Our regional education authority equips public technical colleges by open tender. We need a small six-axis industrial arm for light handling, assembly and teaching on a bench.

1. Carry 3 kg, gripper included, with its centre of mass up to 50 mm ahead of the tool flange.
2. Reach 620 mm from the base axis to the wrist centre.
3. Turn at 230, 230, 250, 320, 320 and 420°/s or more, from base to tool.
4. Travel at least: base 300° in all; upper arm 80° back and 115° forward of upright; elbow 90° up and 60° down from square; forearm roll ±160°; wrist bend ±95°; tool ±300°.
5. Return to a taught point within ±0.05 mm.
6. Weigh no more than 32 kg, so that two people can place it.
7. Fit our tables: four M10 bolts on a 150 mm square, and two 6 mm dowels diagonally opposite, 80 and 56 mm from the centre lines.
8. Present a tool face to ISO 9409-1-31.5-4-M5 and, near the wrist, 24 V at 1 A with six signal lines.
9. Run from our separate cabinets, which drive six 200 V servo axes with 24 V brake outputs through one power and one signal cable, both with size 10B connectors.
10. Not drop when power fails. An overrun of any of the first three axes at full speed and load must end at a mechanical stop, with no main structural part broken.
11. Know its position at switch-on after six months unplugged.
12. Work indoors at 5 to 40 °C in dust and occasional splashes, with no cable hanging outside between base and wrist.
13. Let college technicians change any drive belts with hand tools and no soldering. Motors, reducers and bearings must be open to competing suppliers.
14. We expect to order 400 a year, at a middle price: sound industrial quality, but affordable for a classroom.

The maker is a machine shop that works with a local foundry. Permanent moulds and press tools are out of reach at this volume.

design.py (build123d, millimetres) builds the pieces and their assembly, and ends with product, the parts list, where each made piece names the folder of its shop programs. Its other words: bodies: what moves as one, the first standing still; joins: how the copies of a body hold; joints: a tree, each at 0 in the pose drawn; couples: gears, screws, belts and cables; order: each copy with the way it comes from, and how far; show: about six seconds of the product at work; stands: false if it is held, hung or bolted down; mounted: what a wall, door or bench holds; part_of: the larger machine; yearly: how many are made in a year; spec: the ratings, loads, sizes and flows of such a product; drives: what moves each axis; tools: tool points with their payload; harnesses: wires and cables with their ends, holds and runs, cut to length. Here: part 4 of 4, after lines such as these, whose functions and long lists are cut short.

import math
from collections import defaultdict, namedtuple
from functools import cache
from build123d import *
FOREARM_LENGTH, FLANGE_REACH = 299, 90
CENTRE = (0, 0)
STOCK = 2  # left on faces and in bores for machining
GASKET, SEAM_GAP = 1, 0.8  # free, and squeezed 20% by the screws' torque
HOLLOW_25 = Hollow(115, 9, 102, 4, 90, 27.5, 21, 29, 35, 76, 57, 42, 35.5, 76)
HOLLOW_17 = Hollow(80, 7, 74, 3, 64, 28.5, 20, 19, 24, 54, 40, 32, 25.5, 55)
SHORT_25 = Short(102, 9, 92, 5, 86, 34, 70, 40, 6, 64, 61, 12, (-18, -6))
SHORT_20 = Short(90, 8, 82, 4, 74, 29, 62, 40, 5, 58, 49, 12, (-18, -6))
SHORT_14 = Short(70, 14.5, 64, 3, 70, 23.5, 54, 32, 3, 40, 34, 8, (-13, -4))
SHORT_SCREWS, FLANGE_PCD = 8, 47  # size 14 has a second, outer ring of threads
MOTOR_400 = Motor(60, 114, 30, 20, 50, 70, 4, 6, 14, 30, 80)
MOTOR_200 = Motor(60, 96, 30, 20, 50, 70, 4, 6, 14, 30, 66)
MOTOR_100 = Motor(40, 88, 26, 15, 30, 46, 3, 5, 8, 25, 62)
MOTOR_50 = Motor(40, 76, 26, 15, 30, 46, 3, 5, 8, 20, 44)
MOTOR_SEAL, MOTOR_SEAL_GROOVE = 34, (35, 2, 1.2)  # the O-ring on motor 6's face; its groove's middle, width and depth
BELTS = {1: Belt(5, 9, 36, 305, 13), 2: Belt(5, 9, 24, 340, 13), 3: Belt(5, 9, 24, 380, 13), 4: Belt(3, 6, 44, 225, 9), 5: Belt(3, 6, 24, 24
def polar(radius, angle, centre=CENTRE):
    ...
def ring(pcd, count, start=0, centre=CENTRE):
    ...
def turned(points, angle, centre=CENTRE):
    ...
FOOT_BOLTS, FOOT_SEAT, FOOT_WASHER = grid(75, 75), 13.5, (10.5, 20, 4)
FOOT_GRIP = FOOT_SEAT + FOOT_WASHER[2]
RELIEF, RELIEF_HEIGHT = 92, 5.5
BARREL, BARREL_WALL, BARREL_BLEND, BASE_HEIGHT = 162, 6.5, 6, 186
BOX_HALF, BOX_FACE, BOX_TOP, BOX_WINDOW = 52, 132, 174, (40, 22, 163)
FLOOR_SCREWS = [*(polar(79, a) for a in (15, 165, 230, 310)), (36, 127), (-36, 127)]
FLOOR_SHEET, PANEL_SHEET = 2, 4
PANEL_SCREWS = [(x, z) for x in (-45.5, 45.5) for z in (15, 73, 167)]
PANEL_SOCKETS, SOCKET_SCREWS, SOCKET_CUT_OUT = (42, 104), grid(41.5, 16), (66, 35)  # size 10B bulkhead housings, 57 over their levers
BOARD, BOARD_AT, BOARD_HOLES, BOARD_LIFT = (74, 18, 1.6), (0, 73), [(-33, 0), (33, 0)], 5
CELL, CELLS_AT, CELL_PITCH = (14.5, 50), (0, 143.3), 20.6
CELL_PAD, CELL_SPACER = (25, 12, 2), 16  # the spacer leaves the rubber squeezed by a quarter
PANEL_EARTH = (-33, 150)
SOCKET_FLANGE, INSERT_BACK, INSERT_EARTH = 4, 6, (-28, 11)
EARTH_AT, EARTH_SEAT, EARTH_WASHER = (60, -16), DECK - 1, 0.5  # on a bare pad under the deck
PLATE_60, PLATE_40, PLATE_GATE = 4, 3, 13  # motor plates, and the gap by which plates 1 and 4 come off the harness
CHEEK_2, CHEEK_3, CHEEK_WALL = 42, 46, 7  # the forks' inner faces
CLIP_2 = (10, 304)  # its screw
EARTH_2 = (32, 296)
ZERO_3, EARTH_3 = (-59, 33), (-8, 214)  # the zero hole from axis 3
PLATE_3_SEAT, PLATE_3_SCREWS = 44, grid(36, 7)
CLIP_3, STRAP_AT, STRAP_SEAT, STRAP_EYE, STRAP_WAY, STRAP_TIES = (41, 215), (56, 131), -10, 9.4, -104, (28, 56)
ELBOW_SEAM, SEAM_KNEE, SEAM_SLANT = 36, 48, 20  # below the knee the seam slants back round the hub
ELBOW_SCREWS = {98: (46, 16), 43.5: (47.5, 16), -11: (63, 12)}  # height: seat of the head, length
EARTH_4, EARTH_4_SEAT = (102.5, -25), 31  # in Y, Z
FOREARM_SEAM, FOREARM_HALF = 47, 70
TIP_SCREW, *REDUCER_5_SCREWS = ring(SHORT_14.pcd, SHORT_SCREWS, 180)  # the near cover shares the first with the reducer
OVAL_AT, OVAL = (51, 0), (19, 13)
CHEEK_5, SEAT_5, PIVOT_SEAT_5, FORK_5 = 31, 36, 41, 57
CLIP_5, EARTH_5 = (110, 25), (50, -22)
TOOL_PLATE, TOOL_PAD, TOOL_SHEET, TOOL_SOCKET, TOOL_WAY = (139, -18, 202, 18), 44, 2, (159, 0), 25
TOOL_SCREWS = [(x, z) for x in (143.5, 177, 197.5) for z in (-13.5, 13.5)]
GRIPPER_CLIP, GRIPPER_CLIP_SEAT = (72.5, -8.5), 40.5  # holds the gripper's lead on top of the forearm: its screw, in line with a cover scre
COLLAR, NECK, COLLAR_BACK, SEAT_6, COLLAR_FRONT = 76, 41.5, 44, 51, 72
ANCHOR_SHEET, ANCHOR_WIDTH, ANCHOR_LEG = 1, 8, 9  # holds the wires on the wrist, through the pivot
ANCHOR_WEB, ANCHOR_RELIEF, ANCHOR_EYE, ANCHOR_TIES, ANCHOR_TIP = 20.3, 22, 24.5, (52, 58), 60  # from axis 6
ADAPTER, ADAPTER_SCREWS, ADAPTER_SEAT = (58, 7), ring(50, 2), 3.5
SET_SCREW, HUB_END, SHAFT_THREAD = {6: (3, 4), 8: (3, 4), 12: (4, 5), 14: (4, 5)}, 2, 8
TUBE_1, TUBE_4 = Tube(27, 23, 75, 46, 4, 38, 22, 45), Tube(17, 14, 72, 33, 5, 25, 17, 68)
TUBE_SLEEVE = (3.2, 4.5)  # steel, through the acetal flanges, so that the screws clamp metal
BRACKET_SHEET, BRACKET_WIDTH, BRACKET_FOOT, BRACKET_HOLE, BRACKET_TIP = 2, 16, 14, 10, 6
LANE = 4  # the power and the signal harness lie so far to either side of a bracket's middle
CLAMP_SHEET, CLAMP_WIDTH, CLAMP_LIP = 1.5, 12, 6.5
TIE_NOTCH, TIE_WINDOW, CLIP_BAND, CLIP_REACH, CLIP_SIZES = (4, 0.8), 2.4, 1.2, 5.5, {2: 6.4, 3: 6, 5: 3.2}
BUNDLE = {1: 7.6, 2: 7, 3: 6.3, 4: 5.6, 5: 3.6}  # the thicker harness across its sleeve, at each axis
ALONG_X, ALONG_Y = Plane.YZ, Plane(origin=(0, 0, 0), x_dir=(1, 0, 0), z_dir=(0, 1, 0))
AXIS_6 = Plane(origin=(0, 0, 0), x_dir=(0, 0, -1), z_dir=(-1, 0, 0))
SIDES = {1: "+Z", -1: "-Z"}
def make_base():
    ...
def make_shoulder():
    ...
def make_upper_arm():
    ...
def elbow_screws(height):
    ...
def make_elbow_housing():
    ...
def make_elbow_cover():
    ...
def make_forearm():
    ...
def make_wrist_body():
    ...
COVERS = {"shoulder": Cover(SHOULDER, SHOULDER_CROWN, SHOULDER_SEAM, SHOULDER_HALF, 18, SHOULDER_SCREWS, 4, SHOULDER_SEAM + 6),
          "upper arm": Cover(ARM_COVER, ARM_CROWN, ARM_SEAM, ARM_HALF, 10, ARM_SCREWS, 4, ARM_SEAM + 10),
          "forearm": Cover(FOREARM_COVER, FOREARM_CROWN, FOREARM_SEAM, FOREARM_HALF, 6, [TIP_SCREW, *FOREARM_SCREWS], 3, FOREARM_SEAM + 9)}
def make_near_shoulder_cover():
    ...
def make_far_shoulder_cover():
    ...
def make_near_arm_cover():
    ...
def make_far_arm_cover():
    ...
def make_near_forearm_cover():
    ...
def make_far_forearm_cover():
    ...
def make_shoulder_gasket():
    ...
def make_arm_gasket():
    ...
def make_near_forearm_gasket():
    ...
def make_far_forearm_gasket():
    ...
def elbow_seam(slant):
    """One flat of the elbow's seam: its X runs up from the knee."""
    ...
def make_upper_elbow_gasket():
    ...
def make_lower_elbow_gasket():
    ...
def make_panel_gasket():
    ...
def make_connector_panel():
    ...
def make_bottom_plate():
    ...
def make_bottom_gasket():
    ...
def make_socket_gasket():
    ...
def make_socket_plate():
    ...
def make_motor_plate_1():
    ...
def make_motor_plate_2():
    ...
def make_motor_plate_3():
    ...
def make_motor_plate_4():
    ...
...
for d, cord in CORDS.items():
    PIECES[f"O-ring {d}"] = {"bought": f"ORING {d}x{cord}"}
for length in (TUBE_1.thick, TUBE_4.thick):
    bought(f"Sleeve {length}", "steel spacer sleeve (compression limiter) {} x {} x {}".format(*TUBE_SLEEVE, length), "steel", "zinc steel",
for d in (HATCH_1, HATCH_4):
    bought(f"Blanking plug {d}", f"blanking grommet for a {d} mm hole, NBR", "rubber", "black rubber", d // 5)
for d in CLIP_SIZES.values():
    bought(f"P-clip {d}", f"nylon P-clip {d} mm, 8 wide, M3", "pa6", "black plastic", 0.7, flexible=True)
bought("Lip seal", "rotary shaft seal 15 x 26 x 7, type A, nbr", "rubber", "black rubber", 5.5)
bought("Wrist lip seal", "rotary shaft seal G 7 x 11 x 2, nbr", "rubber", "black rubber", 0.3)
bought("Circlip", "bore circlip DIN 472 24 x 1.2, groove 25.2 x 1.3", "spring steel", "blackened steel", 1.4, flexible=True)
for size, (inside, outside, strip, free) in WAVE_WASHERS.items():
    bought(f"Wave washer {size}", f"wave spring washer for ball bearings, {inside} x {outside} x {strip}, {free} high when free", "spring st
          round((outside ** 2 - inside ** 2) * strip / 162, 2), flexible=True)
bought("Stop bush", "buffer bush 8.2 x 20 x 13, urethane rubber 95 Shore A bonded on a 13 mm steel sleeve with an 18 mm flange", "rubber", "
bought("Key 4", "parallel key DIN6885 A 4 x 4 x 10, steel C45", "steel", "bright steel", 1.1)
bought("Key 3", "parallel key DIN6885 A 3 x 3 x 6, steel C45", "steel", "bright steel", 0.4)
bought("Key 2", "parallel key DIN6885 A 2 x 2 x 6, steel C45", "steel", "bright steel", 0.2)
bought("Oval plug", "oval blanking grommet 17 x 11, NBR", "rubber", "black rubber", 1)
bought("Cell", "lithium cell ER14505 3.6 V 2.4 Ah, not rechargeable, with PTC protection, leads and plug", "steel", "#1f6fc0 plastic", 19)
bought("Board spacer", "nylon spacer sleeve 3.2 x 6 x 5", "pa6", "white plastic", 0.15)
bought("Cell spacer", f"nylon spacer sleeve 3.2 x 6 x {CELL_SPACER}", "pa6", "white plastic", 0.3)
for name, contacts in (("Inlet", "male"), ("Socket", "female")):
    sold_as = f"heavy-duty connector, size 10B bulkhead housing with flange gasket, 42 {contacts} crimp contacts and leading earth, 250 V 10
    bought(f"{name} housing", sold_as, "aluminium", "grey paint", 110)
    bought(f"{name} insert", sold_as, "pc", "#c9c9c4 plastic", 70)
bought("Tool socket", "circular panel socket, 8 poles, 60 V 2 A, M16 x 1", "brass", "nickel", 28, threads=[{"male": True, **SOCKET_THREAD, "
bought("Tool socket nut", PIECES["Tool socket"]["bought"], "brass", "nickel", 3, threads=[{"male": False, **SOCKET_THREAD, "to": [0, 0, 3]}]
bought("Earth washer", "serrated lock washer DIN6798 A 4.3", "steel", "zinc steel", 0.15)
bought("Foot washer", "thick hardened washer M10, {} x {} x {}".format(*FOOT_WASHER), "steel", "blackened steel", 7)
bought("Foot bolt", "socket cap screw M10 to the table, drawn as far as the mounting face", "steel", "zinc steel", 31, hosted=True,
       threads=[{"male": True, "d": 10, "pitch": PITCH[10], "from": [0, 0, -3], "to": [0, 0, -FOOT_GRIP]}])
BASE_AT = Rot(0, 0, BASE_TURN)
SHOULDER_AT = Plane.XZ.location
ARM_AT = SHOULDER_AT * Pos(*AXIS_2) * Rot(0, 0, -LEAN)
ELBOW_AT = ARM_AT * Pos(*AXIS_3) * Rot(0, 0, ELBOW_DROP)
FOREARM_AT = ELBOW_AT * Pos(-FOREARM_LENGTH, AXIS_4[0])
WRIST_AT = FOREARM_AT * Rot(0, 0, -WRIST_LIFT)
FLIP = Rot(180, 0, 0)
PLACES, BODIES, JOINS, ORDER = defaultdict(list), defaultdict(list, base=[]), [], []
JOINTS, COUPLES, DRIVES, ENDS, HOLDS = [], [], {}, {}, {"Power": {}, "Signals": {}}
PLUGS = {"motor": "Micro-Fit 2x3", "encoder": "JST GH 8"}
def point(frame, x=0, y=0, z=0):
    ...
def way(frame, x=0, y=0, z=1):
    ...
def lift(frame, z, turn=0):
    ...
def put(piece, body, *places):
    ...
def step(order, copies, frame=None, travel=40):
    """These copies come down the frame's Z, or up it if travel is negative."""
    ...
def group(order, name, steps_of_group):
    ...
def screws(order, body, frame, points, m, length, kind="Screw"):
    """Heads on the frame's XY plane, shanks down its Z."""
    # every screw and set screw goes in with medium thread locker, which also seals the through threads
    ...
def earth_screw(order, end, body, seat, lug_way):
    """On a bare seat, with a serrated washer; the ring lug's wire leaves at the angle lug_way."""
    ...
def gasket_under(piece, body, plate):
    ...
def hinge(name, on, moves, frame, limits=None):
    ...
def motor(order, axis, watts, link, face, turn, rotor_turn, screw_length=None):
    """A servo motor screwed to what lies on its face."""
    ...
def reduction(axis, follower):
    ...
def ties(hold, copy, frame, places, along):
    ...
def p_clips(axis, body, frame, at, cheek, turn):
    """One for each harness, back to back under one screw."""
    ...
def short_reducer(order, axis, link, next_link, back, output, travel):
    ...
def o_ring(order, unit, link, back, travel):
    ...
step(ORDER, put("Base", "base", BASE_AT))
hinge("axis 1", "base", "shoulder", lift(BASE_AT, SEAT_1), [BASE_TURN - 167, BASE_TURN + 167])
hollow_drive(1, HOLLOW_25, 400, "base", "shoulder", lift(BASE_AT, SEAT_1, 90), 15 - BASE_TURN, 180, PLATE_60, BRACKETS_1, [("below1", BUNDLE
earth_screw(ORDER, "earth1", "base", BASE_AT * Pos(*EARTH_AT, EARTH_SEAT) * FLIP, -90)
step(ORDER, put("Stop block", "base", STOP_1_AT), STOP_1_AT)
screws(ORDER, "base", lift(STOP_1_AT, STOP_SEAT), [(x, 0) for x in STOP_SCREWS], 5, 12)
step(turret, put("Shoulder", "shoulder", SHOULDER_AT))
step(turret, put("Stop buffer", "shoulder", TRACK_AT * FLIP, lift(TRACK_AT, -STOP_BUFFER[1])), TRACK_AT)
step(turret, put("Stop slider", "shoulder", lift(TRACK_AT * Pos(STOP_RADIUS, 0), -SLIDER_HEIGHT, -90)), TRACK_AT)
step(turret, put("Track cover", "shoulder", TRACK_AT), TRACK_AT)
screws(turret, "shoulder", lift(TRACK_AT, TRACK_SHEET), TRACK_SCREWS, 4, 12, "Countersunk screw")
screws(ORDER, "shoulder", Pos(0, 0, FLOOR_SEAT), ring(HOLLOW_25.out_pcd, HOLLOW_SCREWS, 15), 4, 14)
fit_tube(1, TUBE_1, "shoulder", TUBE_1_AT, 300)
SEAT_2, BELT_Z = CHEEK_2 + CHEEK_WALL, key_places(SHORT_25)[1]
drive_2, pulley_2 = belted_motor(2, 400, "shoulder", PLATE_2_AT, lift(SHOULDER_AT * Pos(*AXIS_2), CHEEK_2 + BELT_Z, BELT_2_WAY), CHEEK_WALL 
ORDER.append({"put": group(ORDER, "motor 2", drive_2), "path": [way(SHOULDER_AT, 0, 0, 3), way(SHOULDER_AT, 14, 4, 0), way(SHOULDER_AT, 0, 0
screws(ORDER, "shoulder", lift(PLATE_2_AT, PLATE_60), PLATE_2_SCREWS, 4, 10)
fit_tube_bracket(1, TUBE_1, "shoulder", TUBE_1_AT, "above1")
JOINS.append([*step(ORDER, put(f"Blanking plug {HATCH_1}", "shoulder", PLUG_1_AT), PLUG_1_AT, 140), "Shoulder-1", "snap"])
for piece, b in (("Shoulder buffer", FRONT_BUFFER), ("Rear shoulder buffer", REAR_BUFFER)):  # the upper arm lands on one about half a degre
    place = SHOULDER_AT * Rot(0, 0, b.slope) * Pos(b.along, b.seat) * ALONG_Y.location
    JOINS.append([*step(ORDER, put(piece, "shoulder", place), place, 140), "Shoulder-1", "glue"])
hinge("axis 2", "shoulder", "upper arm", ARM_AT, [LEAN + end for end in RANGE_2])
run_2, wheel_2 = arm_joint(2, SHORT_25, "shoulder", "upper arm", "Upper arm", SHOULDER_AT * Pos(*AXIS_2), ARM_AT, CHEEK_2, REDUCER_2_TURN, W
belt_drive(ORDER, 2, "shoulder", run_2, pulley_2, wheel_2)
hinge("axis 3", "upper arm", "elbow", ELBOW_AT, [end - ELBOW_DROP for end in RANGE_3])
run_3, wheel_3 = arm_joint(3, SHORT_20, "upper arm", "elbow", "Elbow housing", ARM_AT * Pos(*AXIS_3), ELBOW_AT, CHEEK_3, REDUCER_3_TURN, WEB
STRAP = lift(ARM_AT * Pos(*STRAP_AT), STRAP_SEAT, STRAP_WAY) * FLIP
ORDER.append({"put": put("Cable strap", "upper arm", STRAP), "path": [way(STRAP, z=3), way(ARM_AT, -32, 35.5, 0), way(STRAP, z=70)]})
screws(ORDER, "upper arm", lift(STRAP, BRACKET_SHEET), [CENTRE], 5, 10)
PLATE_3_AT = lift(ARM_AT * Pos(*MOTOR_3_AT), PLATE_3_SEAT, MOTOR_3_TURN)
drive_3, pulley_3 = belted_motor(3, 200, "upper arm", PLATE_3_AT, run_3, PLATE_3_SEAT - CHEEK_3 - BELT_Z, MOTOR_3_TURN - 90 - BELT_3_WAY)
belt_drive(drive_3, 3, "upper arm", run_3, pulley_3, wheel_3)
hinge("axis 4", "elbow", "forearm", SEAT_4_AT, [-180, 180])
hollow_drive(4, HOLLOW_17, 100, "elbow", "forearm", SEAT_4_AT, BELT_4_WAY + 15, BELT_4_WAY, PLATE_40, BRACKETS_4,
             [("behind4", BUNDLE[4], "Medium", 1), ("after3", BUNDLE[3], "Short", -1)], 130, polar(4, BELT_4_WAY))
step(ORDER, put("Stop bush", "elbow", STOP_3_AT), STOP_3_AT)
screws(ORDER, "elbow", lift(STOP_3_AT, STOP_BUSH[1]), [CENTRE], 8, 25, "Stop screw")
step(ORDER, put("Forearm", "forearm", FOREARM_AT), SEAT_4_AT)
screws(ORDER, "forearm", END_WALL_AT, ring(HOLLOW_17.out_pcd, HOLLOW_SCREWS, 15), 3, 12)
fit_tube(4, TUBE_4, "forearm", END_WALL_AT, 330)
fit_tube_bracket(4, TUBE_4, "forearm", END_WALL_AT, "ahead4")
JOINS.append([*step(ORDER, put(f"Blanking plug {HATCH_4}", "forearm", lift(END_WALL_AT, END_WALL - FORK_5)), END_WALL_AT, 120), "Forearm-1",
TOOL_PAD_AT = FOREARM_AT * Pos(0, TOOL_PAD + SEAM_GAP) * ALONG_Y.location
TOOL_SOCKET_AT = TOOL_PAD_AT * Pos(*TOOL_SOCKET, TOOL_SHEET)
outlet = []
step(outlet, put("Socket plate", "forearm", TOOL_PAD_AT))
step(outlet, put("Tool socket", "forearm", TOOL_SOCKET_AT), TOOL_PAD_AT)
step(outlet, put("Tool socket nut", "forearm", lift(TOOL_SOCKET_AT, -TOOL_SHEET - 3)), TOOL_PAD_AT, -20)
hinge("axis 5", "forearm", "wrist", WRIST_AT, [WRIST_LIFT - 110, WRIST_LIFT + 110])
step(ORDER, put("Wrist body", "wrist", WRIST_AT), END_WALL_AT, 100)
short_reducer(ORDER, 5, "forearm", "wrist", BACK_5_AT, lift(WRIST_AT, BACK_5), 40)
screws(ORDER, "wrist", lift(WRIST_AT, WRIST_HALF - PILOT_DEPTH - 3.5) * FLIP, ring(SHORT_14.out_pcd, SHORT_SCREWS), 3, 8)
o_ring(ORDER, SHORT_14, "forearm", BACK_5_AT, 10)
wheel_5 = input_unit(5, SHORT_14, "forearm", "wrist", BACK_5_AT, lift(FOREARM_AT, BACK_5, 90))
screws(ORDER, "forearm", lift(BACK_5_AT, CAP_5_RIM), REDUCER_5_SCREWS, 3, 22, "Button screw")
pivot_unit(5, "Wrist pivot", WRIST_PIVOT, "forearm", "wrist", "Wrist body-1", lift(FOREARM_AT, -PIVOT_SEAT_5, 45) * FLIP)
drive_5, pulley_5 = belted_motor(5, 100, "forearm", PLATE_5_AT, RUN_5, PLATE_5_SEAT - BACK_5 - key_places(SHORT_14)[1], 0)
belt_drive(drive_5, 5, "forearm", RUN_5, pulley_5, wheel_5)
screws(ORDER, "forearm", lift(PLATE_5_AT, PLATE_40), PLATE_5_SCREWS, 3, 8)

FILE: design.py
# ---- axis 6
SEAT_6_AT = lift(WRIST_AT * AXIS_6.location, SEAT_6)
FLANGE_AT = lift(SEAT_6_AT, SHORT_14.length)
hinge("axis 6", "wrist", "flange", SEAT_6_AT, [-360, 360])
ORDER.append({"put": put("Wire anchor", "wrist", WRIST_AT), "path": [way(WRIST_AT, z=40), way(SEAT_6_AT, z=60)]})
drive_6 = []
step(drive_6, put("Motor adapter", "wrist", lift(SEAT_6_AT, -ADAPTER[1])))
step(drive_6, put(f"O-ring {MOTOR_SEAL}", "wrist", lift(SEAT_6_AT, MOTOR_SEAL_GROOVE[2] / 2 - ADAPTER[1])), SEAT_6_AT, -10)
motor(drive_6, 6, 50, "wrist", lift(SEAT_6_AT, -ADAPTER[1]), 0, 0, 10)
step(drive_6, put("Wave generator 6", "rotor 6", SEAT_6_AT * FLIP), SEAT_6_AT)
screws(drive_6, "rotor 6", lift(SEAT_6_AT, HUB_END - SHORT_14.wave_z[0]), [CENTRE], 3, 8)
step(ORDER, group(ORDER, "motor 6", drive_6), SEAT_6_AT, 100)
screws(ORDER, "wrist", lift(SEAT_6_AT, ADAPTER_SEAT - ADAPTER[1]), ADAPTER_SCREWS, 3, 8)
o_ring(ORDER, SHORT_14, "wrist", SEAT_6_AT * FLIP, -30)
short_reducer(ORDER, 6, "wrist", "flange", lift(SEAT_6_AT, 0, 22.5) * FLIP, SEAT_6_AT * FLIP, -40)
reduction(6, "motor 6")
step(ORDER, put("Wrist collar", "wrist", lift(SEAT_6_AT, 0, 22.5)), SEAT_6_AT)
screws(ORDER, "wrist", lift(SEAT_6_AT, COLLAR_FRONT - SEAT_6 - 4), ring(SHORT_14.pcd, SHORT_SCREWS, 22.5), 3, 22)
step(ORDER, put("Tool flange", "flange", FLANGE_AT), FLANGE_AT)
screws(ORDER, "flange", lift(FLANGE_AT, 5), ring(FLANGE_PCD, SHORT_SCREWS, 22.5), 3, 10)

# ---- connector panel, with the encoders' cells and their board on its back
PANEL_AT = BASE_AT * Plane(origin=(0, BOX_FACE + SEAM_GAP, 0), x_dir=(-1, 0, 0), z_dir=(0, 1, 0)).location
PANEL_BACK = PANEL_AT * Rot(0, 180, 0)
panel = []
step(panel, put("Connector panel", "base", PANEL_AT))
for end, name, height, contact in zip(("power", "signal"), ("Inlet", "Socket"), PANEL_SOCKETS, (1.5, 0.37)):
    place = PANEL_AT * Pos(0, height, PANEL_SHEET)
    housing, insert = step(panel, put(f"{name} housing", "base", place) + put(f"{name} insert", "base", place), place)
    screws(panel, "base", lift(place, SOCKET_FLANGE), SOCKET_SCREWS, 4, 8)
    ENDS[end] = {"on": housing, "drawn": insert, "by": "heavy-duty 42", "at": point(place, z=-INSERT_BACK), "out": way(place, z=-1),
                 "amps": 10, "mm2": contact, "keyed": "one male, one female"}
ENDS["inlet earth"] = {"on": "Inlet insert-1", "by": "ferrule", "at": point(PANEL_AT * Pos(0, PANEL_SOCKETS[0], PANEL_SHEET), *INSERT_EARTH, -INSERT_BACK), "out": way(PANEL_BACK)}
earth_screw(panel, "panel", "base", PANEL_AT * Pos(*PANEL_EARTH) * FLIP, 90)
step(panel, put("Board spacer", "base", *[PANEL_BACK * Pos(*p) for p in turned(BOARD_HOLES, 0, BOARD_AT)]), PANEL_BACK)
step(panel, put("Battery board", "base", PANEL_BACK * Pos(*BOARD_AT, BOARD_LIFT)), PANEL_BACK)
screws(panel, "base", PANEL_BACK * Pos(*BOARD_AT, BOARD_LIFT + BOARD[2]), BOARD_HOLES, 3, 10)
for s in SIDES:
    place = PANEL_BACK * Pos(CELLS_AT[0], CELLS_AT[1] + s * CELL_PITCH / 2, CELL[0] / 2) * Rot(0, 90, 0)
    step(panel, put("Cell", "base", place), PANEL_BACK)
step(panel, put("Cell spacer", "base", PANEL_BACK * Pos(*CELLS_AT)), PANEL_BACK)
step(panel, put("Cell pad", "base", lift(PANEL_BACK * Pos(*CELLS_AT), CELL_SPACER - CELL_PAD[2], 90)), PANEL_BACK)
step(panel, put("Cell clamp", "base", lift(PANEL_BACK * Pos(*CELLS_AT), CELL_SPACER, 90)), PANEL_BACK)
CELLS_AFTER = screws(panel, "base", lift(PANEL_BACK, CELL_SPACER + CLAMP_SHEET), [CELLS_AT], 3, 22)[0]

# ---- earth screws and clips; the harness goes in while the panel, the tool socket and motor 3 are still off
earth_screw(ORDER, "earth2", "shoulder", SHOULDER_AT * Pos(*EARTH_2, -SEAT_2 - STOCK - 1) * FLIP, 90)
earth_screw(ORDER, "earth3", "upper arm", ARM_AT * Pos(*EARTH_3, -CHEEK_3 - CHEEK_WALL - STOCK - 1) * FLIP, 30)
earth_screw(ORDER, "earth4", "elbow", ELBOW_AT * ALONG_X.location * Pos(*EARTH_4, EARTH_4_SEAT), 110)
earth_screw(ORDER, "earth5", "forearm", FOREARM_AT * Pos(*EARTH_5, -PIVOT_SEAT_5 - STOCK - 1) * FLIP, 0)
p_clips(2, "shoulder", SHOULDER_AT, CLIP_2, SEAT_2, 200)
p_clips(3, "upper arm", ARM_AT, CLIP_3, CHEEK_3 + CHEEK_WALL, 190)
p_clips(5, "forearm", FOREARM_AT, CLIP_5, PIVOT_SEAT_5, 100)
WIRED_AFTER = ORDER[-1]["put"][0]
step(ORDER, group(ORDER, "motor 3", drive_3), ARM_AT, 130)
MOTOR_3_AFTER = screws(ORDER, "upper arm", lift(PLATE_3_AT, PLATE_60), PLATE_3_SCREWS, 4, 12)[0]
gasket_under("Socket gasket", "forearm", TOOL_PAD_AT)
step(ORDER, group(ORDER, "tool socket", outlet), TOOL_PAD_AT)
TOOL_AFTER = screws(ORDER, "forearm", lift(TOOL_PAD_AT, TOOL_SHEET), TOOL_SCREWS, 3, 8, "Cover button screw")[0]
GRIPPER_CLIP_AT = FOREARM_AT * Pos(0, GRIPPER_CLIP_SEAT) * ALONG_Y.location * Pos(GRIPPER_CLIP[0], -GRIPPER_CLIP[1])
step(ORDER, put(f"P-clip {CLIP_SIZES[3]}", "forearm", lift(GRIPPER_CLIP_AT, 0, 90)), GRIPPER_CLIP_AT, 20)
screws(ORDER, "forearm", lift(GRIPPER_CLIP_AT, 2 * CLIP_BAND), [CENTRE], 3, 8, "Cover button screw")
gasket_under("Panel gasket", "base", PANEL_AT)
step(ORDER, group(ORDER, "panel", panel), PANEL_AT)
screws(ORDER, "base", lift(PANEL_AT, PANEL_SHEET), PANEL_SCREWS, 4, 10)

# ---- covers
FLOOR_AT = lift(BASE_AT, RELIEF_HEIGHT - SEAM_GAP) * Rot(0, 180, 0)
gasket_under("Bottom gasket", "base", FLOOR_AT)
step(ORDER, put("Bottom plate", "base", FLOOR_AT), FLOOR_AT, 20)
screws(ORDER, "base", lift(FLOOR_AT, FLOOR_SHEET), FLOOR_SCREWS, 4, 8, "Button screw")
for link, name, frame, length in (("shoulder", "shoulder", SHOULDER_AT, 12), ("upper arm", "arm", ARM_AT, 16), ("forearm", "forearm", FOREARM_AT, 14)):
    c = COVERS[link]
    for s, side in ((1, "Near"), (-1, "Far")):
        gasket = f"{side} forearm gasket" if link == "forearm" else f"{name.capitalize()} gasket"
        step(ORDER, put(gasket, link, lift(frame, s * (c.seam + SEAM_GAP / 2) - GASKET / 2)), frame, s * 40)
        step(ORDER, put(f"{side} {name} cover", link, frame), frame, s * 40)
        seat, shared = lift(frame, s * c.seat) * Rot(90 - 90 * s, 0, 0), link == "forearm" and s > 0
        screws(ORDER, link, seat, [(x, s * y) for x, y in c.screws[shared:]], c.m, length, "Cover screw")
        if shared:
            screws(ORDER, link, seat, [TIP_SCREW], c.m, c.seat - CHEEK_5, "Cover screw")
JOINS.append([*step(ORDER, put("Oval plug", "forearm", FOREARM_AT * Pos(*OVAL_AT, FOREARM_HALF)), FOREARM_AT), "Near forearm cover-1", "snap"])
REAR_AT = ELBOW_AT * ALONG_X.location
for gasket, slant in (("Upper elbow gasket", 0), ("Lower elbow gasket", SEAM_SLANT)):
    step(ORDER, put(gasket, "elbow", lift(ELBOW_AT * elbow_seam(slant).location, (SEAM_GAP - GASKET) / 2)), REAR_AT, 60)
step(ORDER, put("Elbow cover", "elbow", ELBOW_AT), REAR_AT, 60)
for height, (seat, length) in ELBOW_SCREWS.items():
    screws(ORDER, "elbow", lift(REAR_AT, seat), elbow_screws(height), 3, length, "Cover screw")
for x, y in FOOT_BOLTS:
    seat, path = BASE_AT * Pos(x, y, FOOT_SEAT), [[0, 0, 40], [2 * x, 0, 0]]
    ORDER.append({"put": put("Foot washer", "base", seat), "path": path})
    ORDER.append({"put": put("Foot bolt", "base", lift(seat, FOOT_GRIP - FOOT_SEAT)), "path": path})


# ================================================================ harness
# The cabinet holds the six servo drives, the 24 V supply, the brake outputs and the two-channel stop circuit, whose
# contactors cut the drives and let the spring-applied brakes close. Its two cables end at the base's sockets.
#   200 V three-phase from each drive: 2.8, 2.8, 1.5, 1.1, 1.1, 0.7 A (peaks 3 x)   power inlet 1-36, with each motor's earth
#   24 V from each brake output: 0.3 A                                              power inlet, beside each motor's phases
#   5 V from each drive: 0.1 A, with its encoder's twisted RS-485 pair              signal socket 1-30, a drain wire on every fifth
#   24 V tool supply, 1 A, and six tool signals from the cabinet's I/O              signal socket 31-39 to the forearm's socket
#   3.6 V from the two cells: 40 uA to each encoder's turn counter                  battery board J3
# The drives limit the motors' current, and the cabinet fuses each 24 V line at 2 A and earths the screen.
# Power and signals are two harnesses of loose fine-stranded wires, which bear far more twist than jacketed cable. They lie side by side.
# The signals are screened from end to end by a slack braid of tinned copper tinsel, which is soldered to the drain wire behind each plug.
# Protective earth goes from the inlet's leading contact to the panel and the base, and on from link to link as far as the forearm
# (0.07 ohm); each lug is crimped on both its wires. The wrist has motor 6's AWG20 core (0.06 ohm).
# Both are finished on the bench, threaded plug by plug from the base, greased where they twist, and tied with each axis at mid-range.
# Belt 4 is changed by drawing the forearm's five plugs back through the tube; belt 1 passes over the two inserts.
PHASES = {1: ("AWG22", 2.8), 2: ("AWG22", 2.8), 3: ("AWG24", 1.5), 4: ("AWG24", 1.1), 5: ("AWG24", 1.1), 6: ("AWG24", 0.7)}
ENCODER_LINES = [("5V", "red", 0.1), ("0V", "black", 0.1), ("SD+", "blue twisted pair", 0.02), ("SD-", "violet twisted pair", 0.02), ("SCREEN", "clear", 0)]
BACKUP_LINES = [("VBAT", "orange", 0.001), ("GND", "brown", 0.001)]
TOOL_LINES = [("24V", "red", 1), ("0V", "blue", 1), ("IO1", "white", 0.2), ("IO2", "brown", 0.2), ("IO3", "green", 0.2),
              ("IO4", "yellow", 0.2), ("IO5", "grey", 0.2), ("IO6", "pink", 0.2), ("SCREEN", "clear", 0)]
EARTHS = ["inlet earth", "panel", *(f"earth{n}" for n in range(1, 6))]
EARTH_WIRES = ["1.5 mm2 green-yellow"] * 2 + [f"AWG{gauge} green-yellow PTFE flex 600 V" for gauge in (18, 20, 20, 20)]


def motor_wires(n, start, first, end):
    size, amps = PHASES[n]
    cores = [("U", size, "red", amps), ("V", size, "white", amps), ("W", size, "black", amps), ("PE", "AWG22" if n < 4 else "AWG20", "green-yellow", 0),
             ("BRAKE+", "AWG26", "yellow", 0.3), ("BRAKE-", "AWG26", "blue", 0.3)]
    return [[f"M{n} {net}", f"{start}.{first + k}", f"{end}.{k + 1}", f"{gauge} {colour} PTFE flex 600 V", load] for k, (net, gauge, colour, load) in enumerate(cores)]


def signal_wires(prefix, lines, start, first, end, end_first=1):
    return [[prefix + net, f"{start}.{first + k}", f"{end}.{end_first + k}", f"AWG26 {colour} PTFE flex 600 V", amps] for k, (net, colour, amps) in enumerate(lines)]


def encoder_wires(n, data, backup, end):
    """Data and backup are each an end and its first pin."""
    return signal_wires(f"E{n} ", ENCODER_LINES, *data, end) + signal_wires("", BACKUP_LINES, *backup, end, len(ENCODER_LINES) + 1)


WIRES = {"Power": [["PE", f"{a}.1", f"{b}.1", size] for a, b, size in zip(EARTHS, EARTHS[1:], EARTH_WIRES)],
         "Signals": signal_wires("TOOL ", TOOL_LINES, "signal", 31, "tool")}
for n in PHASES:
    WIRES["Power"] += motor_wires(n, "power", 6 * n - 5, f"motor{n}")
    WIRES["Signals"] += encoder_wires(n, ("signal", 5 * n - 4), ("battery", 2 * n - 1), f"encoder{n}")


def led(frame, *places):
    return [point(frame, *p) for p in places]


def breakout(harness, name, frame, at, along):
    HOLDS[harness][name] = {"at": point(frame, *at), "along": way(frame, *Vector(along).normalized())}


def braided(*run):
    return {"via": list(run), "cover": "braid"}


def screened(run):
    return {"via": run, "cover": "tinned copper braid"}


def harness_of(end):
    return "Signals" if end.startswith(("signal", "battery", "encoder", "tool")) else "Power"


def inline_pair(name, harness, plug, on, frame, at, toward, after):
    """Ends one of the arm's harnesses in a plug whose wires leave along X times `toward`, and gives the other half."""
    half = {"on": on, "by": plug, "at": point(frame, *at), "row": way(frame, 0, 1, 0), "after": after}
    ENDS[name] = {**half, "out": way(frame, toward, 0, 0), "mates": f"{harness}.plug"}
    return {**half, "out": way(frame, -toward, 0, 0), "mates": f"{harness_of(name)}.{name}"}


TOOL_CUPS = [*ring(10, 7), CENTRE, (-7.5, 0)]  # the screen ends on the shell
SHORT_LEADS = [
    {"name": "Motor 3 leads", "after": MOTOR_3_AFTER,
     "ends": {"motor": ENDS["motor3"], "plug": inline_pair("motor3", "Motor 3 leads", PLUGS["motor"], "Upper arm-1", ARM_AT, (16, 187, -59.5), 1, MOTOR_3_AFTER)},
     "runs": [["plug", 115, *led(ARM_AT, (-6, 178, -61), (4, 152, -63), (24, 122, -60)), "motor"]], "wires": motor_wires(3, "plug", 1, "motor")},
    {"name": "Encoder 3 leads", "after": MOTOR_3_AFTER,
     "ends": {"encoder": ENDS["encoder3"], "plug": inline_pair("encoder3", "Encoder 3 leads", "DF11 2x4", "Upper arm-1", ARM_AT, (10, 199, -58.5), 1, MOTOR_3_AFTER)},
     "runs": [screened(["plug", 115, *led(ARM_AT, (-11, 191, -61), (-14, 165, -64), (-7, 130, -62)), "encoder"])],
     "wires": encoder_wires(3, ("plug", 1), ("plug", 6), "encoder")},
    {"name": "Tool leads", "after": "Tool socket nut-1",
     "ends": {"socket": {"on": "Tool socket-1", "by": "solder", "at": point(TOOL_SOCKET_AT, z=-9), "out": way(TOOL_SOCKET_AT, z=-1),
                         "pins": {str(pin): point(TOOL_SOCKET_AT, *p, -9) for pin, p in enumerate(TOOL_CUPS, 1)}},
              "plug": inline_pair("tool", "Tool leads", "DF11 2x5", "Forearm-1", FOREARM_AT, (168, 31, -28), -1, TOOL_AFTER)},
     "runs": [screened(["plug", 95, *led(FOREARM_AT, (190, 29, -25), (192, 22, -11), (175, 16, -3), (161, 22, 0)), "socket"])],
     "wires": signal_wires("TOOL ", TOOL_LINES, "plug", 1, "socket")},
]

ENDS["battery"] = {"board": "Battery board-1", "ref": "J3"}
for name, x in zip(("before3", "after2"), STRAP_TIES):
    ties(name, "Cable strap-1", STRAP, [(x, -s * LANE, BRACKET_SHEET + BUNDLE[2] / 2 + 0.2) for s in SIDES], (-1, 0, 0))
# tied square to axis 5, the wires wind and unwind there like a clock spring; their slack hangs in a bow under the cover
ties("after5", "Wire anchor-1", WRIST_AT, [(BUNDLE[5] / 2 + 0.2 - ANCHOR_LEG, 0, -z) for z in ANCHOR_TIES], (0, -1, 0))
HOLDS["Power"]["wall1"] = {"by": "tape", "on": "Base-1", "at": point(BASE_AT, *polar(BARREL / 2 - BARREL_WALL - 2.2, 15), 95), "along": way(BASE_AT)}
HOLDS["Power"]["box"] = {"by": "tape", "on": "Base-1", "at": point(BASE_AT, BOX_HALF - 8.7, 92, 74), "along": way(BASE_AT, 0, 0.8, 0.6)}
breakout("Power", "supply", BASE_AT, (38, 45, 30), (0, -1, -0.3))
breakout("Power", "fork1", BASE_AT, (LANE, -7, 31), (0, 0, 1))
breakout("Power", "fork2", SHOULDER_AT, (25, 262, -22), (0.15, 0, -1))
breakout("Power", "fork3", ARM_AT, (56, 150, -52), (-0.15, 1, -0.6))
breakout("Power", "fork4", ELBOW_AT, (52, 28, 21), (0.1, 1, 0))
breakout("Signals", "fork1", BASE_AT, (-37.5, 70, 56), (0, -1, -0.8))
breakout("Signals", "fork2", SHOULDER_AT, (13, 263, -24), (-0.15, 0, -1))
breakout("Signals", "fork3", ARM_AT, (48.5, 150, -52), (-0.2, 1, -0.55))
breakout("Signals", "fork4", ELBOW_AT, (63, 28, 15), (0.1, 1, 0))
RUNS = {"Power": [
    ["power", 115, *led(BASE_AT, (8, 113, 42), (33, 103, 41), (38, 75, 37)), "supply"],
    ["supply", 98, *led(BASE_AT, (39, 12, 19), (26, -7, 12.5), (9, -8, 17)), "fork1"],
    ["supply", 90, *led(BASE_AT, (33, 20, 28), (18, 6, 35), (1, 10, 40)), "motor1"],
    ["inlet earth", 100, *led(BASE_AT, (31, 114, 62), (36, 117, 100), (34, 128, 126)), "panel"],
    ["panel", 105, *led(BASE_AT, (36, 122, 122), (41, 108, 92)), "box", 115, *led(BASE_AT, (41, 60, 56), (60, 30, 62)), "wall1"],
    ["wall1", 80, *led(BASE_AT, (66, 16, 140), (61, 6, 155)), "earth1"],
    ["wall1", 144, *led(BASE_AT, (63, 6, 52), (42, -18, 22), (13, -15, 16)), "fork1"],
    ["fork1", 8.5, "below1"],
    braided("below1", 220, *led(BASE_AT, (19, 0, 85), (5, -1, 125), (5, -4.5, 195)), "above1"),
    ["above1", 38, *led(SHOULDER_AT, (20, 261, -3)), "fork2"],
    ["fork2", 75, *led(SHOULDER_AT, (31, 257, -43), (36, 243, -44), (26, 233, -33)), "motor2"],
    ["fork2", 55, *led(SHOULDER_AT, (30, 263, -46), (32, 270, -57)), "earth2"],
    ["fork2", 75, *led(SHOULDER_AT, (25, 263, -45), (24, 275, -60)), "clip2"],
    braided("clip2", 213, *led(SHOULDER_AT, (4, 330, -72), (-26, 346, -81), (-41, 350, -62)), *led(ARM_AT, (1, 3, -32), (17, 17, -14)), "after2"),
    braided("after2", 28, "before3"),
    braided("before3", 62, *led(ARM_AT, (57.5, 124, -25), (58.5, 138, -41)), "fork3"),
    ["fork3", 62, *led(ARM_AT, (52, 166, -66), (41, 177, -70), (32, 185, -64)), "motor3"],
    ["fork3", 95, *led(ARM_AT, (46, 180, -70), (26, 201, -69), (12, 207, -61)), "earth3"],
    ["fork3", 69, *led(ARM_AT, (52, 185, -61)), "clip3"],
    braided("clip3", 159, *led(ARM_AT, (41, 241, -65), (24, 262, -71), (6, 272, -60)), *led(ELBOW_AT, (0, 2, -40), (1, -2, -20)), "after3"),
    ["after3", 62, *led(ELBOW_AT, (45, -2, -6), (51, 6, 12)), "fork4"],
    ["fork4", 70, *led(ELBOW_AT, (56, 47, 8), (55, 60, -6), (47, 64, -11)), "motor4"],
    ["fork4", 100, *led(ELBOW_AT, (51, 52, 26), (41, 78, 22), (33, 94, 3)), "earth4"],
    ["fork4", 70, *led(ELBOW_AT, (61, 50, 23), (67, 65, 13)), "behind4"],
    braided("behind4", 225, *led(ELBOW_AT, (15, 67, 11), (-20, 69, 3), (-90, 67.5, 2)), "ahead4"),
    ["ahead4", 120, *led(FOREARM_AT, (121, -13, 9), (129, -25, 2), (147, -24, -12), (150, -11, -22), (136, -4, -23)), "motor5"],
    ["ahead4", 115, *led(FOREARM_AT, (119, -9, 1), (114, -24, -26), (95, -28, -44)), "earth5"],
    ["ahead4", 90, *led(FOREARM_AT, (120, -1, 2), (121, 11, -16), (128, 18, -35)), "clip5"],
    braided("clip5", 150, *led(FOREARM_AT, (88, 4, -53), (60, -14, -53), (33, 2, -52), (10, 15, -52)), "after5"),
    ["after5", 37, *led(WRIST_AT, (-5, -7, -47), (-2, -1, -39)), "motor6"],
], "Signals": [screened(run) for run in (
    ["signal", 110, *led(BASE_AT, (-6, 113, 104), (-30, 104, 98), (-37.5, 88, 78)), "fork1"],
    ["battery", 80, *led(BASE_AT, (-7, 105, 70), (-28, 100, 71), (-37.5, 86, 67)), "fork1"],
    ["fork1", 120, *led(BASE_AT, (-36, 30, 43), (-20, 7, 47), (1, 11, 45)), "encoder1"],
    ["fork1", 138, *led(BASE_AT, (-41, 25, 24), (-29, -5, 13), (-9, -8, 18)), "below1"],
    ["below1", 220, *led(BASE_AT, (-19, 2, 85), (-5, 2, 125), (2.5, 5, 195)), "above1"],
    ["above1", 31, *led(SHOULDER_AT, (15, 260, -10)), "fork2"],
    ["fork2", 72, *led(SHOULDER_AT, (15, 258, -44), (24, 248, -45), (19, 242, -33)), "encoder2"],
    ["fork2", 70, *led(SHOULDER_AT, (10, 264, -46), (7, 275, -60)), "clip2"],
    ["clip2", 208, *led(SHOULDER_AT, (-9, 319, -72), (-32, 336, -81), (-46, 343, -62)), *led(ARM_AT, (-7, 0, -32), (8, 21, -14)), "after2", 28, "before3"],
    ["before3", 61, *led(ARM_AT, (50, 124, -25), (51, 138, -41)), "fork3"],
    ["fork3", 68, *led(ARM_AT, (39, 178, -58), (31, 195, -58)), "encoder3"],
    ["fork3", 67, *led(ARM_AT, (42, 185, -60)), "clip3"],
    ["clip3", 152, *led(ARM_AT, (26, 236, -68), (13, 254, -71), (-1, 265, -60)), *led(ELBOW_AT, (-4, -6, -40), (0, -10, -20)), "after3"],
    ["after3", 68, *led(ELBOW_AT, (50, -10, -7), (60, 2, 8)), "fork4"],
    ["fork4", 92, *led(ELBOW_AT, (66, 47, 2), (67, 61, -15), (53, 69, -21)), "encoder4"],
    ["fork4", 72, *led(ELBOW_AT, (69, 50, 11), (69, 66, 0)), "behind4"],
    ["behind4", 225, *led(ELBOW_AT, (15, 68, -11), (-20, 71, -3), (-90, 73, -1)), "ahead4"],
    ["ahead4", 95, *led(FOREARM_AT, (120, 14, 8), (124, 29, -10), (144, 31, -26)), "tool"],
    ["ahead4", 85, *led(FOREARM_AT, (123, 6, 2), (133, 9, -6), (143, 8, -15), (133, 5, -23)), "encoder5"],
    ["ahead4", 95, *led(FOREARM_AT, (118, 11, 2), (119, 23, -18), (127, 28, -37)), "clip5"],
    ["clip5", 150, *led(FOREARM_AT, (85, 17, -55), (58, -6, -59), (35, 2, -59), (15, 14, -58), (0, 11, -58)), "after5"],
    ["after5", 47, *led(WRIST_AT, (-3, -9, -56), (3, -8, -46), (2, -6, -35)), "encoder6"],
)]}
HARNESSES = [{"name": name, "after": WIRED_AFTER, "ends": {end: how for end, how in ENDS.items() if harness_of(end) == name},
              "holds": HOLDS[name], "runs": RUNS[name], "wires": WIRES[name]} for name in RUNS] + SHORT_LEADS
for k, (s, place, length) in enumerate(zip(SIDES, PLACES["Cell"], (100, 85)), 1):
    HARNESSES.append({"name": f"Cell {k} leads", "after": CELLS_AFTER,
                      "ends": {"cell": {"on": f"Cell-{k}", "by": "lead", "at": point(place, z=s * CELL[1] / 2), "out": way(place, z=s), "row": way(place, 0, 1, 0)},
                               "board": {"board": "Battery board-1", "ref": f"J{k}"}},
                      "runs": [["cell", length, *led(PANEL_BACK, (s * 33, CELLS_AT[1] + s * 8 - 7, 13), (s * 27, 105, 13), (s * 23, 78, 23)), "board"]],
                      "wires": [[f"CELL{k}", "cell.1", "board.1", "AWG26 red", 0.001], ["GND", "cell.2", "board.2", "AWG26 black", 0.001]]})


def copies(piece, shape):
    return [place * shape for place in PLACES[piece]]


if __name__ == "__main__":
    assembly = Compound(children=[
        *copies("Base", make_base()),  # Base
        *copies("Shoulder", make_shoulder()),  # Shoulder
        *copies("Upper arm", make_upper_arm()),  # Upper arm
        *copies("Elbow housing", make_elbow_housing()),  # Elbow housing
        *copies("Forearm", make_forearm()),  # Forearm
        *copies("Wrist body", make_wrist_body()),  # Wrist body
        *copies("Elbow cover", make_elbow_cover()),  # Elbow cover
        *copies("Near shoulder cover", make_near_shoulder_cover()),  # Near shoulder cover
        *copies("Near arm cover", make_near_arm_cover()),  # Near arm cover

        *copies("Near forearm cover", make_near_forearm_cover()),  # Near forearm cover
        *copies("Far shoulder cover", make_far_shoulder_cover()),  # Far shoulder cover
        *copies("Far arm cover", make_far_arm_cover()),  # Far arm cover
        *copies("Far forearm cover", make_far_forearm_cover()),  # Far forearm cover
        *copies("Wrist collar", make_wrist_collar()),  # Wrist collar
        *copies("Connector panel", make_connector_panel()),  # Connector panel
        *copies("Bottom plate", make_bottom_plate()),  # Bottom plate
        *copies("Socket plate", make_socket_plate()),  # Socket plate
        *copies("Input cap 2", make_input_cap_2()),  # Input cap 2
        *copies("Input cap 3", make_input_cap_3()),  # Input cap 3
        *copies("Input cap 5", make_input_cap_5()),  # Input cap 5
        *copies("Motor adapter", make_motor_adapter()),  # Motor adapter
        *copies("Hollow pulley 1", make_hollow_pulley_1()),  # Hollow pulley 1
        *copies("Hollow pulley 4", make_hollow_pulley_4()),  # Hollow pulley 4
        *copies("Tool flange", make_tool_flange()),  # Tool flange
        *copies("Arm pivot", make_arm_pivot()),  # Arm pivot
        *copies("Wrist pivot", make_wrist_pivot()),  # Wrist pivot
        *copies("Arm input shaft", make_arm_input_shaft()),  # Arm input shaft
        *copies("Wrist input shaft", make_wrist_input_shaft()),  # Wrist input shaft
        *copies("Motor spacer", make_motor_spacer()),  # Motor spacer
        *copies("Pulley spacer", make_pulley_spacer()),  # Pulley spacer
        *copies("Cable tube 1", make_cable_tube_1()),  # Cable tube 1
        *copies("Cable tube 4", make_cable_tube_4()),  # Cable tube 4
        *copies("Motor plate 1", make_motor_plate_1()),  # Motor plate 1
        *copies("Motor plate 2", make_motor_plate_2()),  # Motor plate 2
        *copies("Motor plate 3", make_motor_plate_3()),  # Motor plate 3
        *copies("Motor plate 4", make_motor_plate_4()),  # Motor plate 4
        *copies("Motor plate 5", make_motor_plate_5()),  # Motor plate 5
        *copies("Short cable bracket", make_short_cable_bracket()),  # Short cable bracket
        *copies("Long cable bracket", make_long_cable_bracket()),  # Long cable bracket
        *copies("Cable strap", make_cable_strap()),  # Cable strap
        *copies("Cell clamp", make_cell_clamp()),  # Cell clamp
        *copies("Medium cable bracket", make_medium_cable_bracket()),  # Medium cable bracket
        *copies("Tube bracket 1", make_tube_bracket_1()),  # Tube bracket 1
        *copies("Tube bracket 4", make_tube_bracket_4()),  # Tube bracket 4
        *copies("Wire anchor", make_wire_anchor()),  # Wire anchor
        *copies("Clamp ring", make_clamp_ring()),  # Clamp ring
        *copies("Stop block", make_stop_block()),  # Stop block
        *copies("Stop slider", make_stop_slider()),  # Stop slider
        *copies("Stop buffer", make_stop_buffer()),  # Stop buffer
        *copies("Track cover", make_track_cover()),  # Track cover
        *copies("Shoulder buffer", make_shoulder_buffer()),  # Shoulder buffer
        *copies("Rear shoulder buffer", make_rear_shoulder_buffer()),  # Rear shoulder buffer
        *copies("Cell pad", make_cell_pad()),  # Cell pad
        *copies("Shoulder gasket", make_shoulder_gasket()),  # Shoulder gasket
        *copies("Arm gasket", make_arm_gasket()),  # Arm gasket
        *copies("Near forearm gasket", make_near_forearm_gasket()),  # Near forearm gasket
        *copies("Far forearm gasket", make_far_forearm_gasket()),  # Far forearm gasket
        *copies("Upper elbow gasket", make_upper_elbow_gasket()),  # Upper elbow gasket
        *copies("Lower elbow gasket", make_lower_elbow_gasket()),  # Lower elbow gasket
        *copies("Panel gasket", make_panel_gasket()),  # Panel gasket
        *copies("Bottom gasket", make_bottom_gasket()),  # Bottom gasket
        *copies("Socket gasket", make_socket_gasket()),  # Socket gasket
        *copies("Battery board", make_battery_board()),  # Battery board
        *copies("Motor and brake 400 W", make_motor(MOTOR_400)),  # Motor and brake 400 W
        *copies("Rotor 400 W", make_rotor(MOTOR_400)),  # Rotor 400 W
        *copies("Encoder 400 W", make_encoder(MOTOR_400)),  # Encoder 400 W
        *copies("Motor and brake 200 W", make_motor(MOTOR_200)),  # Motor and brake 200 W
        *copies("Rotor 200 W", make_rotor(MOTOR_200)),  # Rotor 200 W
        *copies("Encoder 200 W", make_encoder(MOTOR_200)),  # Encoder 200 W
        *copies("Motor and brake 100 W", make_motor(MOTOR_100)),  # Motor and brake 100 W
        *copies("Rotor 100 W", make_rotor(MOTOR_100)),  # Rotor 100 W
        *copies("Encoder 100 W", make_encoder(MOTOR_100)),  # Encoder 100 W
        *copies("Motor and brake 50 W", make_motor(MOTOR_50)),  # Motor and brake 50 W
        *copies("Rotor 50 W", make_rotor(MOTOR_50)),  # Rotor 50 W
        *copies("Encoder 50 W", make_encoder(MOTOR_50)),  # Encoder 50 W
        *copies("Reducer 1 housing", make_hollow_housing(HOLLOW_25)),  # Reducer 1 housing
        *copies("Reducer 1 output", make_hollow_output(HOLLOW_25)),  # Reducer 1 output
        *copies("Wave generator 1", make_hollow_input(HOLLOW_25)),  # Wave generator 1
        *copies("Reducer 4 housing", make_hollow_housing(HOLLOW_17)),  # Reducer 4 housing
        *copies("Reducer 4 output", make_hollow_output(HOLLOW_17)),  # Reducer 4 output
        *copies("Wave generator 4", make_hollow_input(HOLLOW_17)),  # Wave generator 4
        *copies("Reducer 2 housing", make_short_housing(SHORT_25)),  # Reducer 2 housing
        *copies("Reducer 2 output", make_short_output(SHORT_25)),  # Reducer 2 output
        *copies("Wave generator 2", make_wave_generator(SHORT_25)),  # Wave generator 2
        *copies("Reducer 3 housing", make_short_housing(SHORT_20)),  # Reducer 3 housing
        *copies("Reducer 3 output", make_short_output(SHORT_20)),  # Reducer 3 output
        *copies("Wave generator 3", make_wave_generator(SHORT_20)),  # Wave generator 3
        *copies("Reducer 5 housing", make_short_housing(SHORT_14)),  # Reducer 5 housing
        *copies("Reducer 5 output", make_short_output(SHORT_14)),  # Reducer 5 output
        *copies("Wave generator 5", make_wave_generator(SHORT_14)),  # Wave generator 5
        *copies("Reducer 6 housing", make_short_housing(SHORT_14)),  # Reducer 6 housing
        *copies("Reducer 6 output", make_short_output(SHORT_14)),  # Reducer 6 output
        *copies("Wave generator 6", make_wave_generator(SHORT_14, hub=True)),  # Wave generator 6
        *copies("Bearing 688 inner ring", make_bearing_ring("688", outer=False)),  # Bearing 688 inner ring
        *copies("Bearing 688 outer ring", make_bearing_ring("688", outer=True)),  # Bearing 688 outer ring
        *copies("Bearing 6901 inner ring", make_bearing_ring("6901", outer=False)),  # Bearing 6901 inner ring
        *copies("Bearing 6901 outer ring", make_bearing_ring("6901", outer=True)),  # Bearing 6901 outer ring
        *copies("Bearing 6806 inner ring", make_bearing_ring("6806", outer=False)),  # Bearing 6806 inner ring
        *copies("Bearing 6806 outer ring", make_bearing_ring("6806", outer=True)),  # Bearing 6806 outer ring
        *copies("Bearing 6808 inner ring", make_bearing_ring("6808", outer=False)),  # Bearing 6808 inner ring
        *copies("Bearing 6808 outer ring", make_bearing_ring("6808", outer=True)),  # Bearing 6808 outer ring
        *copies("Belt 1", make_belt(1)),  # Belt 1
        *copies("Belt 2", make_belt(2)),  # Belt 2
        *copies("Belt 3", make_belt(3)),  # Belt 3
        *copies("Belt 4", make_belt(4)),  # Belt 4
        *copies("Belt 5", make_belt(5)),  # Belt 5
        *copies("O-ring 64", make_o_ring(64)),  # O-ring 64
        *copies("O-ring 58", make_o_ring(58)),  # O-ring 58
        *copies("O-ring 40", make_o_ring(40)),  # O-ring 40
        *copies("O-ring 34", make_o_ring(34)),  # O-ring 34
        *copies("Circlip", make_circlip()),  # Circlip
        *copies("Sleeve 4", make_ring(*TUBE_SLEEVE, TUBE_1.thick)),  # Sleeve 4
        *copies("Sleeve 5", make_ring(*TUBE_SLEEVE, TUBE_4.thick)),  # Sleeve 5
        *copies("Blanking plug 75", make_blanking_plug(75)),  # Blanking plug 75
        *copies("Blanking plug 50", make_blanking_plug(50)),  # Blanking plug 50
        *copies("P-clip 6.4", make_p_clip(6.4)),  # P-clip 6.4
        *copies("P-clip 6", make_p_clip(6)),  # P-clip 6
        *copies("P-clip 3.2", make_p_clip(3.2)),  # P-clip 3.2
        *copies("Lip seal", make_lip_seal(12)),  # Lip seal
        *copies("Wrist lip seal", make_lip_seal(8)),  # Wrist lip seal
        *copies("Wave washer 6901", make_wave_washer("6901")),  # Wave washer 6901
        *copies("Wave washer 688", make_wave_washer("688")),  # Wave washer 688
        *copies("Stop bush", make_stop_bush()),  # Stop bush
        *copies("Key 4", make_key(12)),  # Key 4
        *copies("Key 3", make_key(8)),  # Key 3
        *copies("Key 2", make_key(6)),  # Key 2
        *copies("Oval plug", make_oval_plug()),  # Oval plug
        *copies("Cell", make_cell()),  # Cell
        *copies("Board spacer", make_ring(3.2, 6, BOARD_LIFT)),  # Board spacer
        *copies("Cell spacer", make_ring(3.2, 6, CELL_SPACER)),  # Cell spacer
        *copies("Socket housing", make_socket_housing()),  # Socket housing
        *copies("Socket insert", make_socket_insert()),  # Socket insert
        *copies("Inlet housing", make_socket_housing()),  # Inlet housing
        *copies("Inlet insert", make_socket_insert(male=True)),  # Inlet insert
        *copies("Tool socket", make_tool_socket()),  # Tool socket
        *copies("Tool socket nut", make_socket_nut()),  # Tool socket nut
        *copies("Earth washer", make_ring(4.3, 8, EARTH_WASHER)),  # Earth washer
        *copies("Foot washer", make_ring(*FOOT_WASHER)),  # Foot washer
        *copies("Foot bolt", make_cap_screw(10, FOOT_GRIP)),  # Foot bolt
        *copies("Pulley 5M 36 bore 14", make_pulley(BELTS[1], 14)),  # Pulley 5M 36 bore 14
        *copies("Pulley 5M 24 bore 14", make_pulley(BELTS[2], 14)),  # Pulley 5M 24 bore 14
        *copies("Pulley 5M 24 bore 12", make_pulley(BELTS[2], 12, flanged=False)),  # Pulley 5M 24 bore 12
        *copies("Pulley 3M 44 bore 8", make_pulley(BELTS[4], 8)),  # Pulley 3M 44 bore 8
        *copies("Pulley 3M 24 bore 8", make_pulley(BELTS[5], 8)),  # Pulley 3M 24 bore 8
        *copies("Pulley 3M 24 bore 6", make_pulley(BELTS[5], 6, flanged=False)),  # Pulley 3M 24 bore 6
        *copies("Button screw M3x10", make_button_screw(3, 10)),  # Button screw M3x10
        *copies("Button screw M3x22", make_button_screw(3, 22)),  # Button screw M3x22
        *copies("Button screw M4x8", make_button_screw(4, 8)),  # Button screw M4x8
        *copies("Countersunk screw M4x12", make_sunk_screw(4, 12)),  # Countersunk screw M4x12
        *copies("Cover button screw M3x8", make_button_screw(3, 8)),  # Cover button screw M3x8
        *copies("Cover screw M3x12", make_cap_screw(3, 12)),  # Cover screw M3x12
        *copies("Cover screw M3x14", make_cap_screw(3, 14)),  # Cover screw M3x14
        *copies("Cover screw M3x16", make_cap_screw(3, 16)),  # Cover screw M3x16
        *copies("Cover screw M3x25", make_cap_screw(3, 25)),  # Cover screw M3x25
        *copies("Cover screw M4x12", make_cap_screw(4, 12)),  # Cover screw M4x12
        *copies("Cover screw M4x16", make_cap_screw(4, 16)),  # Cover screw M4x16
        *copies("Earth screw M4x8", make_cap_screw(4, 8)),  # Earth screw M4x8
        *copies("Earth screw M4x5", make_cap_screw(4, 5)),  # Earth screw M4x5
        *copies("Screw M3x10", make_cap_screw(3, 10)),  # Screw M3x10
        *copies("Screw M3x12", make_cap_screw(3, 12)),  # Screw M3x12
        *copies("Screw M3x22", make_cap_screw(3, 22)),  # Screw M3x22
        *copies("Screw M3x5", make_cap_screw(3, 5)),  # Screw M3x5
        *copies("Screw M3x6", make_cap_screw(3, 6)),  # Screw M3x6
        *copies("Screw M3x8", make_cap_screw(3, 8)),  # Screw M3x8
        *copies("Screw M4x10", make_cap_screw(4, 10)),  # Screw M4x10
        *copies("Screw M4x12", make_cap_screw(4, 12)),  # Screw M4x12
        *copies("Screw M4x14", make_cap_screw(4, 14)),  # Screw M4x14
        *copies("Screw M4x16", make_cap_screw(4, 16)),  # Screw M4x16
        *copies("Screw M4x25", make_cap_screw(4, 25)),  # Screw M4x25
        *copies("Screw M4x8", make_cap_screw(4, 8)),  # Screw M4x8
        *copies("Screw M5x10", make_cap_screw(5, 10)),  # Screw M5x10
        *copies("Screw M5x12", make_cap_screw(5, 12)),  # Screw M5x12
        *copies("Screw M5x14", make_cap_screw(5, 14)),  # Screw M5x14
        *copies("Screw M6x20", make_cap_screw(6, 20)),  # Screw M6x20
        *copies("Set screw M3x4", make_set_screw(3, 4)),  # Set screw M3x4
        *copies("Set screw M4x5", make_set_screw(4, 5)),  # Set screw M4x5
        *copies("Stop screw M8x25", make_cap_screw(8, 25)),  # Stop screw M8x25
    ])

SPEEDS = {1: 230, 2: 230, 3: 250, 4: 320, 5: 320, 6: 420}

product = {
    "name": "Six-axis industrial arm, 3 kg",
    "yearly": 400,
    "pieces": PIECES,
    "bodies": dict(BODIES),
    "joins": JOINS,
    "joints": JOINTS,
    "couples": COUPLES,
    "drives": [{"joint": f"axis {n}", "by": DRIVES[n], "rated": TORQUES[n][0], "peak": TORQUES[n][1], "speed": SPEEDS[n], "brake": True} for n in SPEEDS],
    "tools": [{"on": "Tool flange-1", "at": point(WRIST_AT, -FLANGE_REACH), "payload_kg": 3}],  # centred within 50 mm, less what the elbow's bosses carry
    "harnesses": HARNESSES,
    "order": ORDER,
    "show": [
        {"move": {"axis 1": -120, "axis 2": 59, "axis 3": 5, "axis 5": 82.5}, "seconds": 1.2},
        {"move": {"axis 2": 89, "axis 3": 8, "axis 5": 49.5}, "seconds": 0.7},
        {"move": {"axis 2": 54, "axis 3": 0, "axis 5": 92.5}, "seconds": 0.7},
        {"move": {"axis 1": -35, "axis 2": 34, "axis 3": -20, "axis 4": 90, "axis 6": 180}, "seconds": 1},
        {"move": {"axis 1": 50, "axis 2": 59, "axis 3": 5, "axis 4": 0, "axis 5": 82.5, "axis 6": 270}, "seconds": 1},
        {"move": {"axis 2": 89, "axis 3": 8, "axis 5": 49.5}, "seconds": 0.7},
        {"move": {f"axis {n}": 0 for n in SPEEDS}, "seconds": 1.6}],
    "stands": False,
    "mounted": ["Base-1"],
    "part_of": "robot cell, bolted to its table",
    "spec": {"grams": 29000, "volts": 200, "watts": 250, "mates": [["Tool flange-1", "PCD 31.5"], ["Base-1", "holes 150"]],
             "loads": [{"on": "Tool flange-1", "newtons": 30, "way": [0, 0, -1], "at": point(WRIST_AT, -FLANGE_REACH)}]},
}
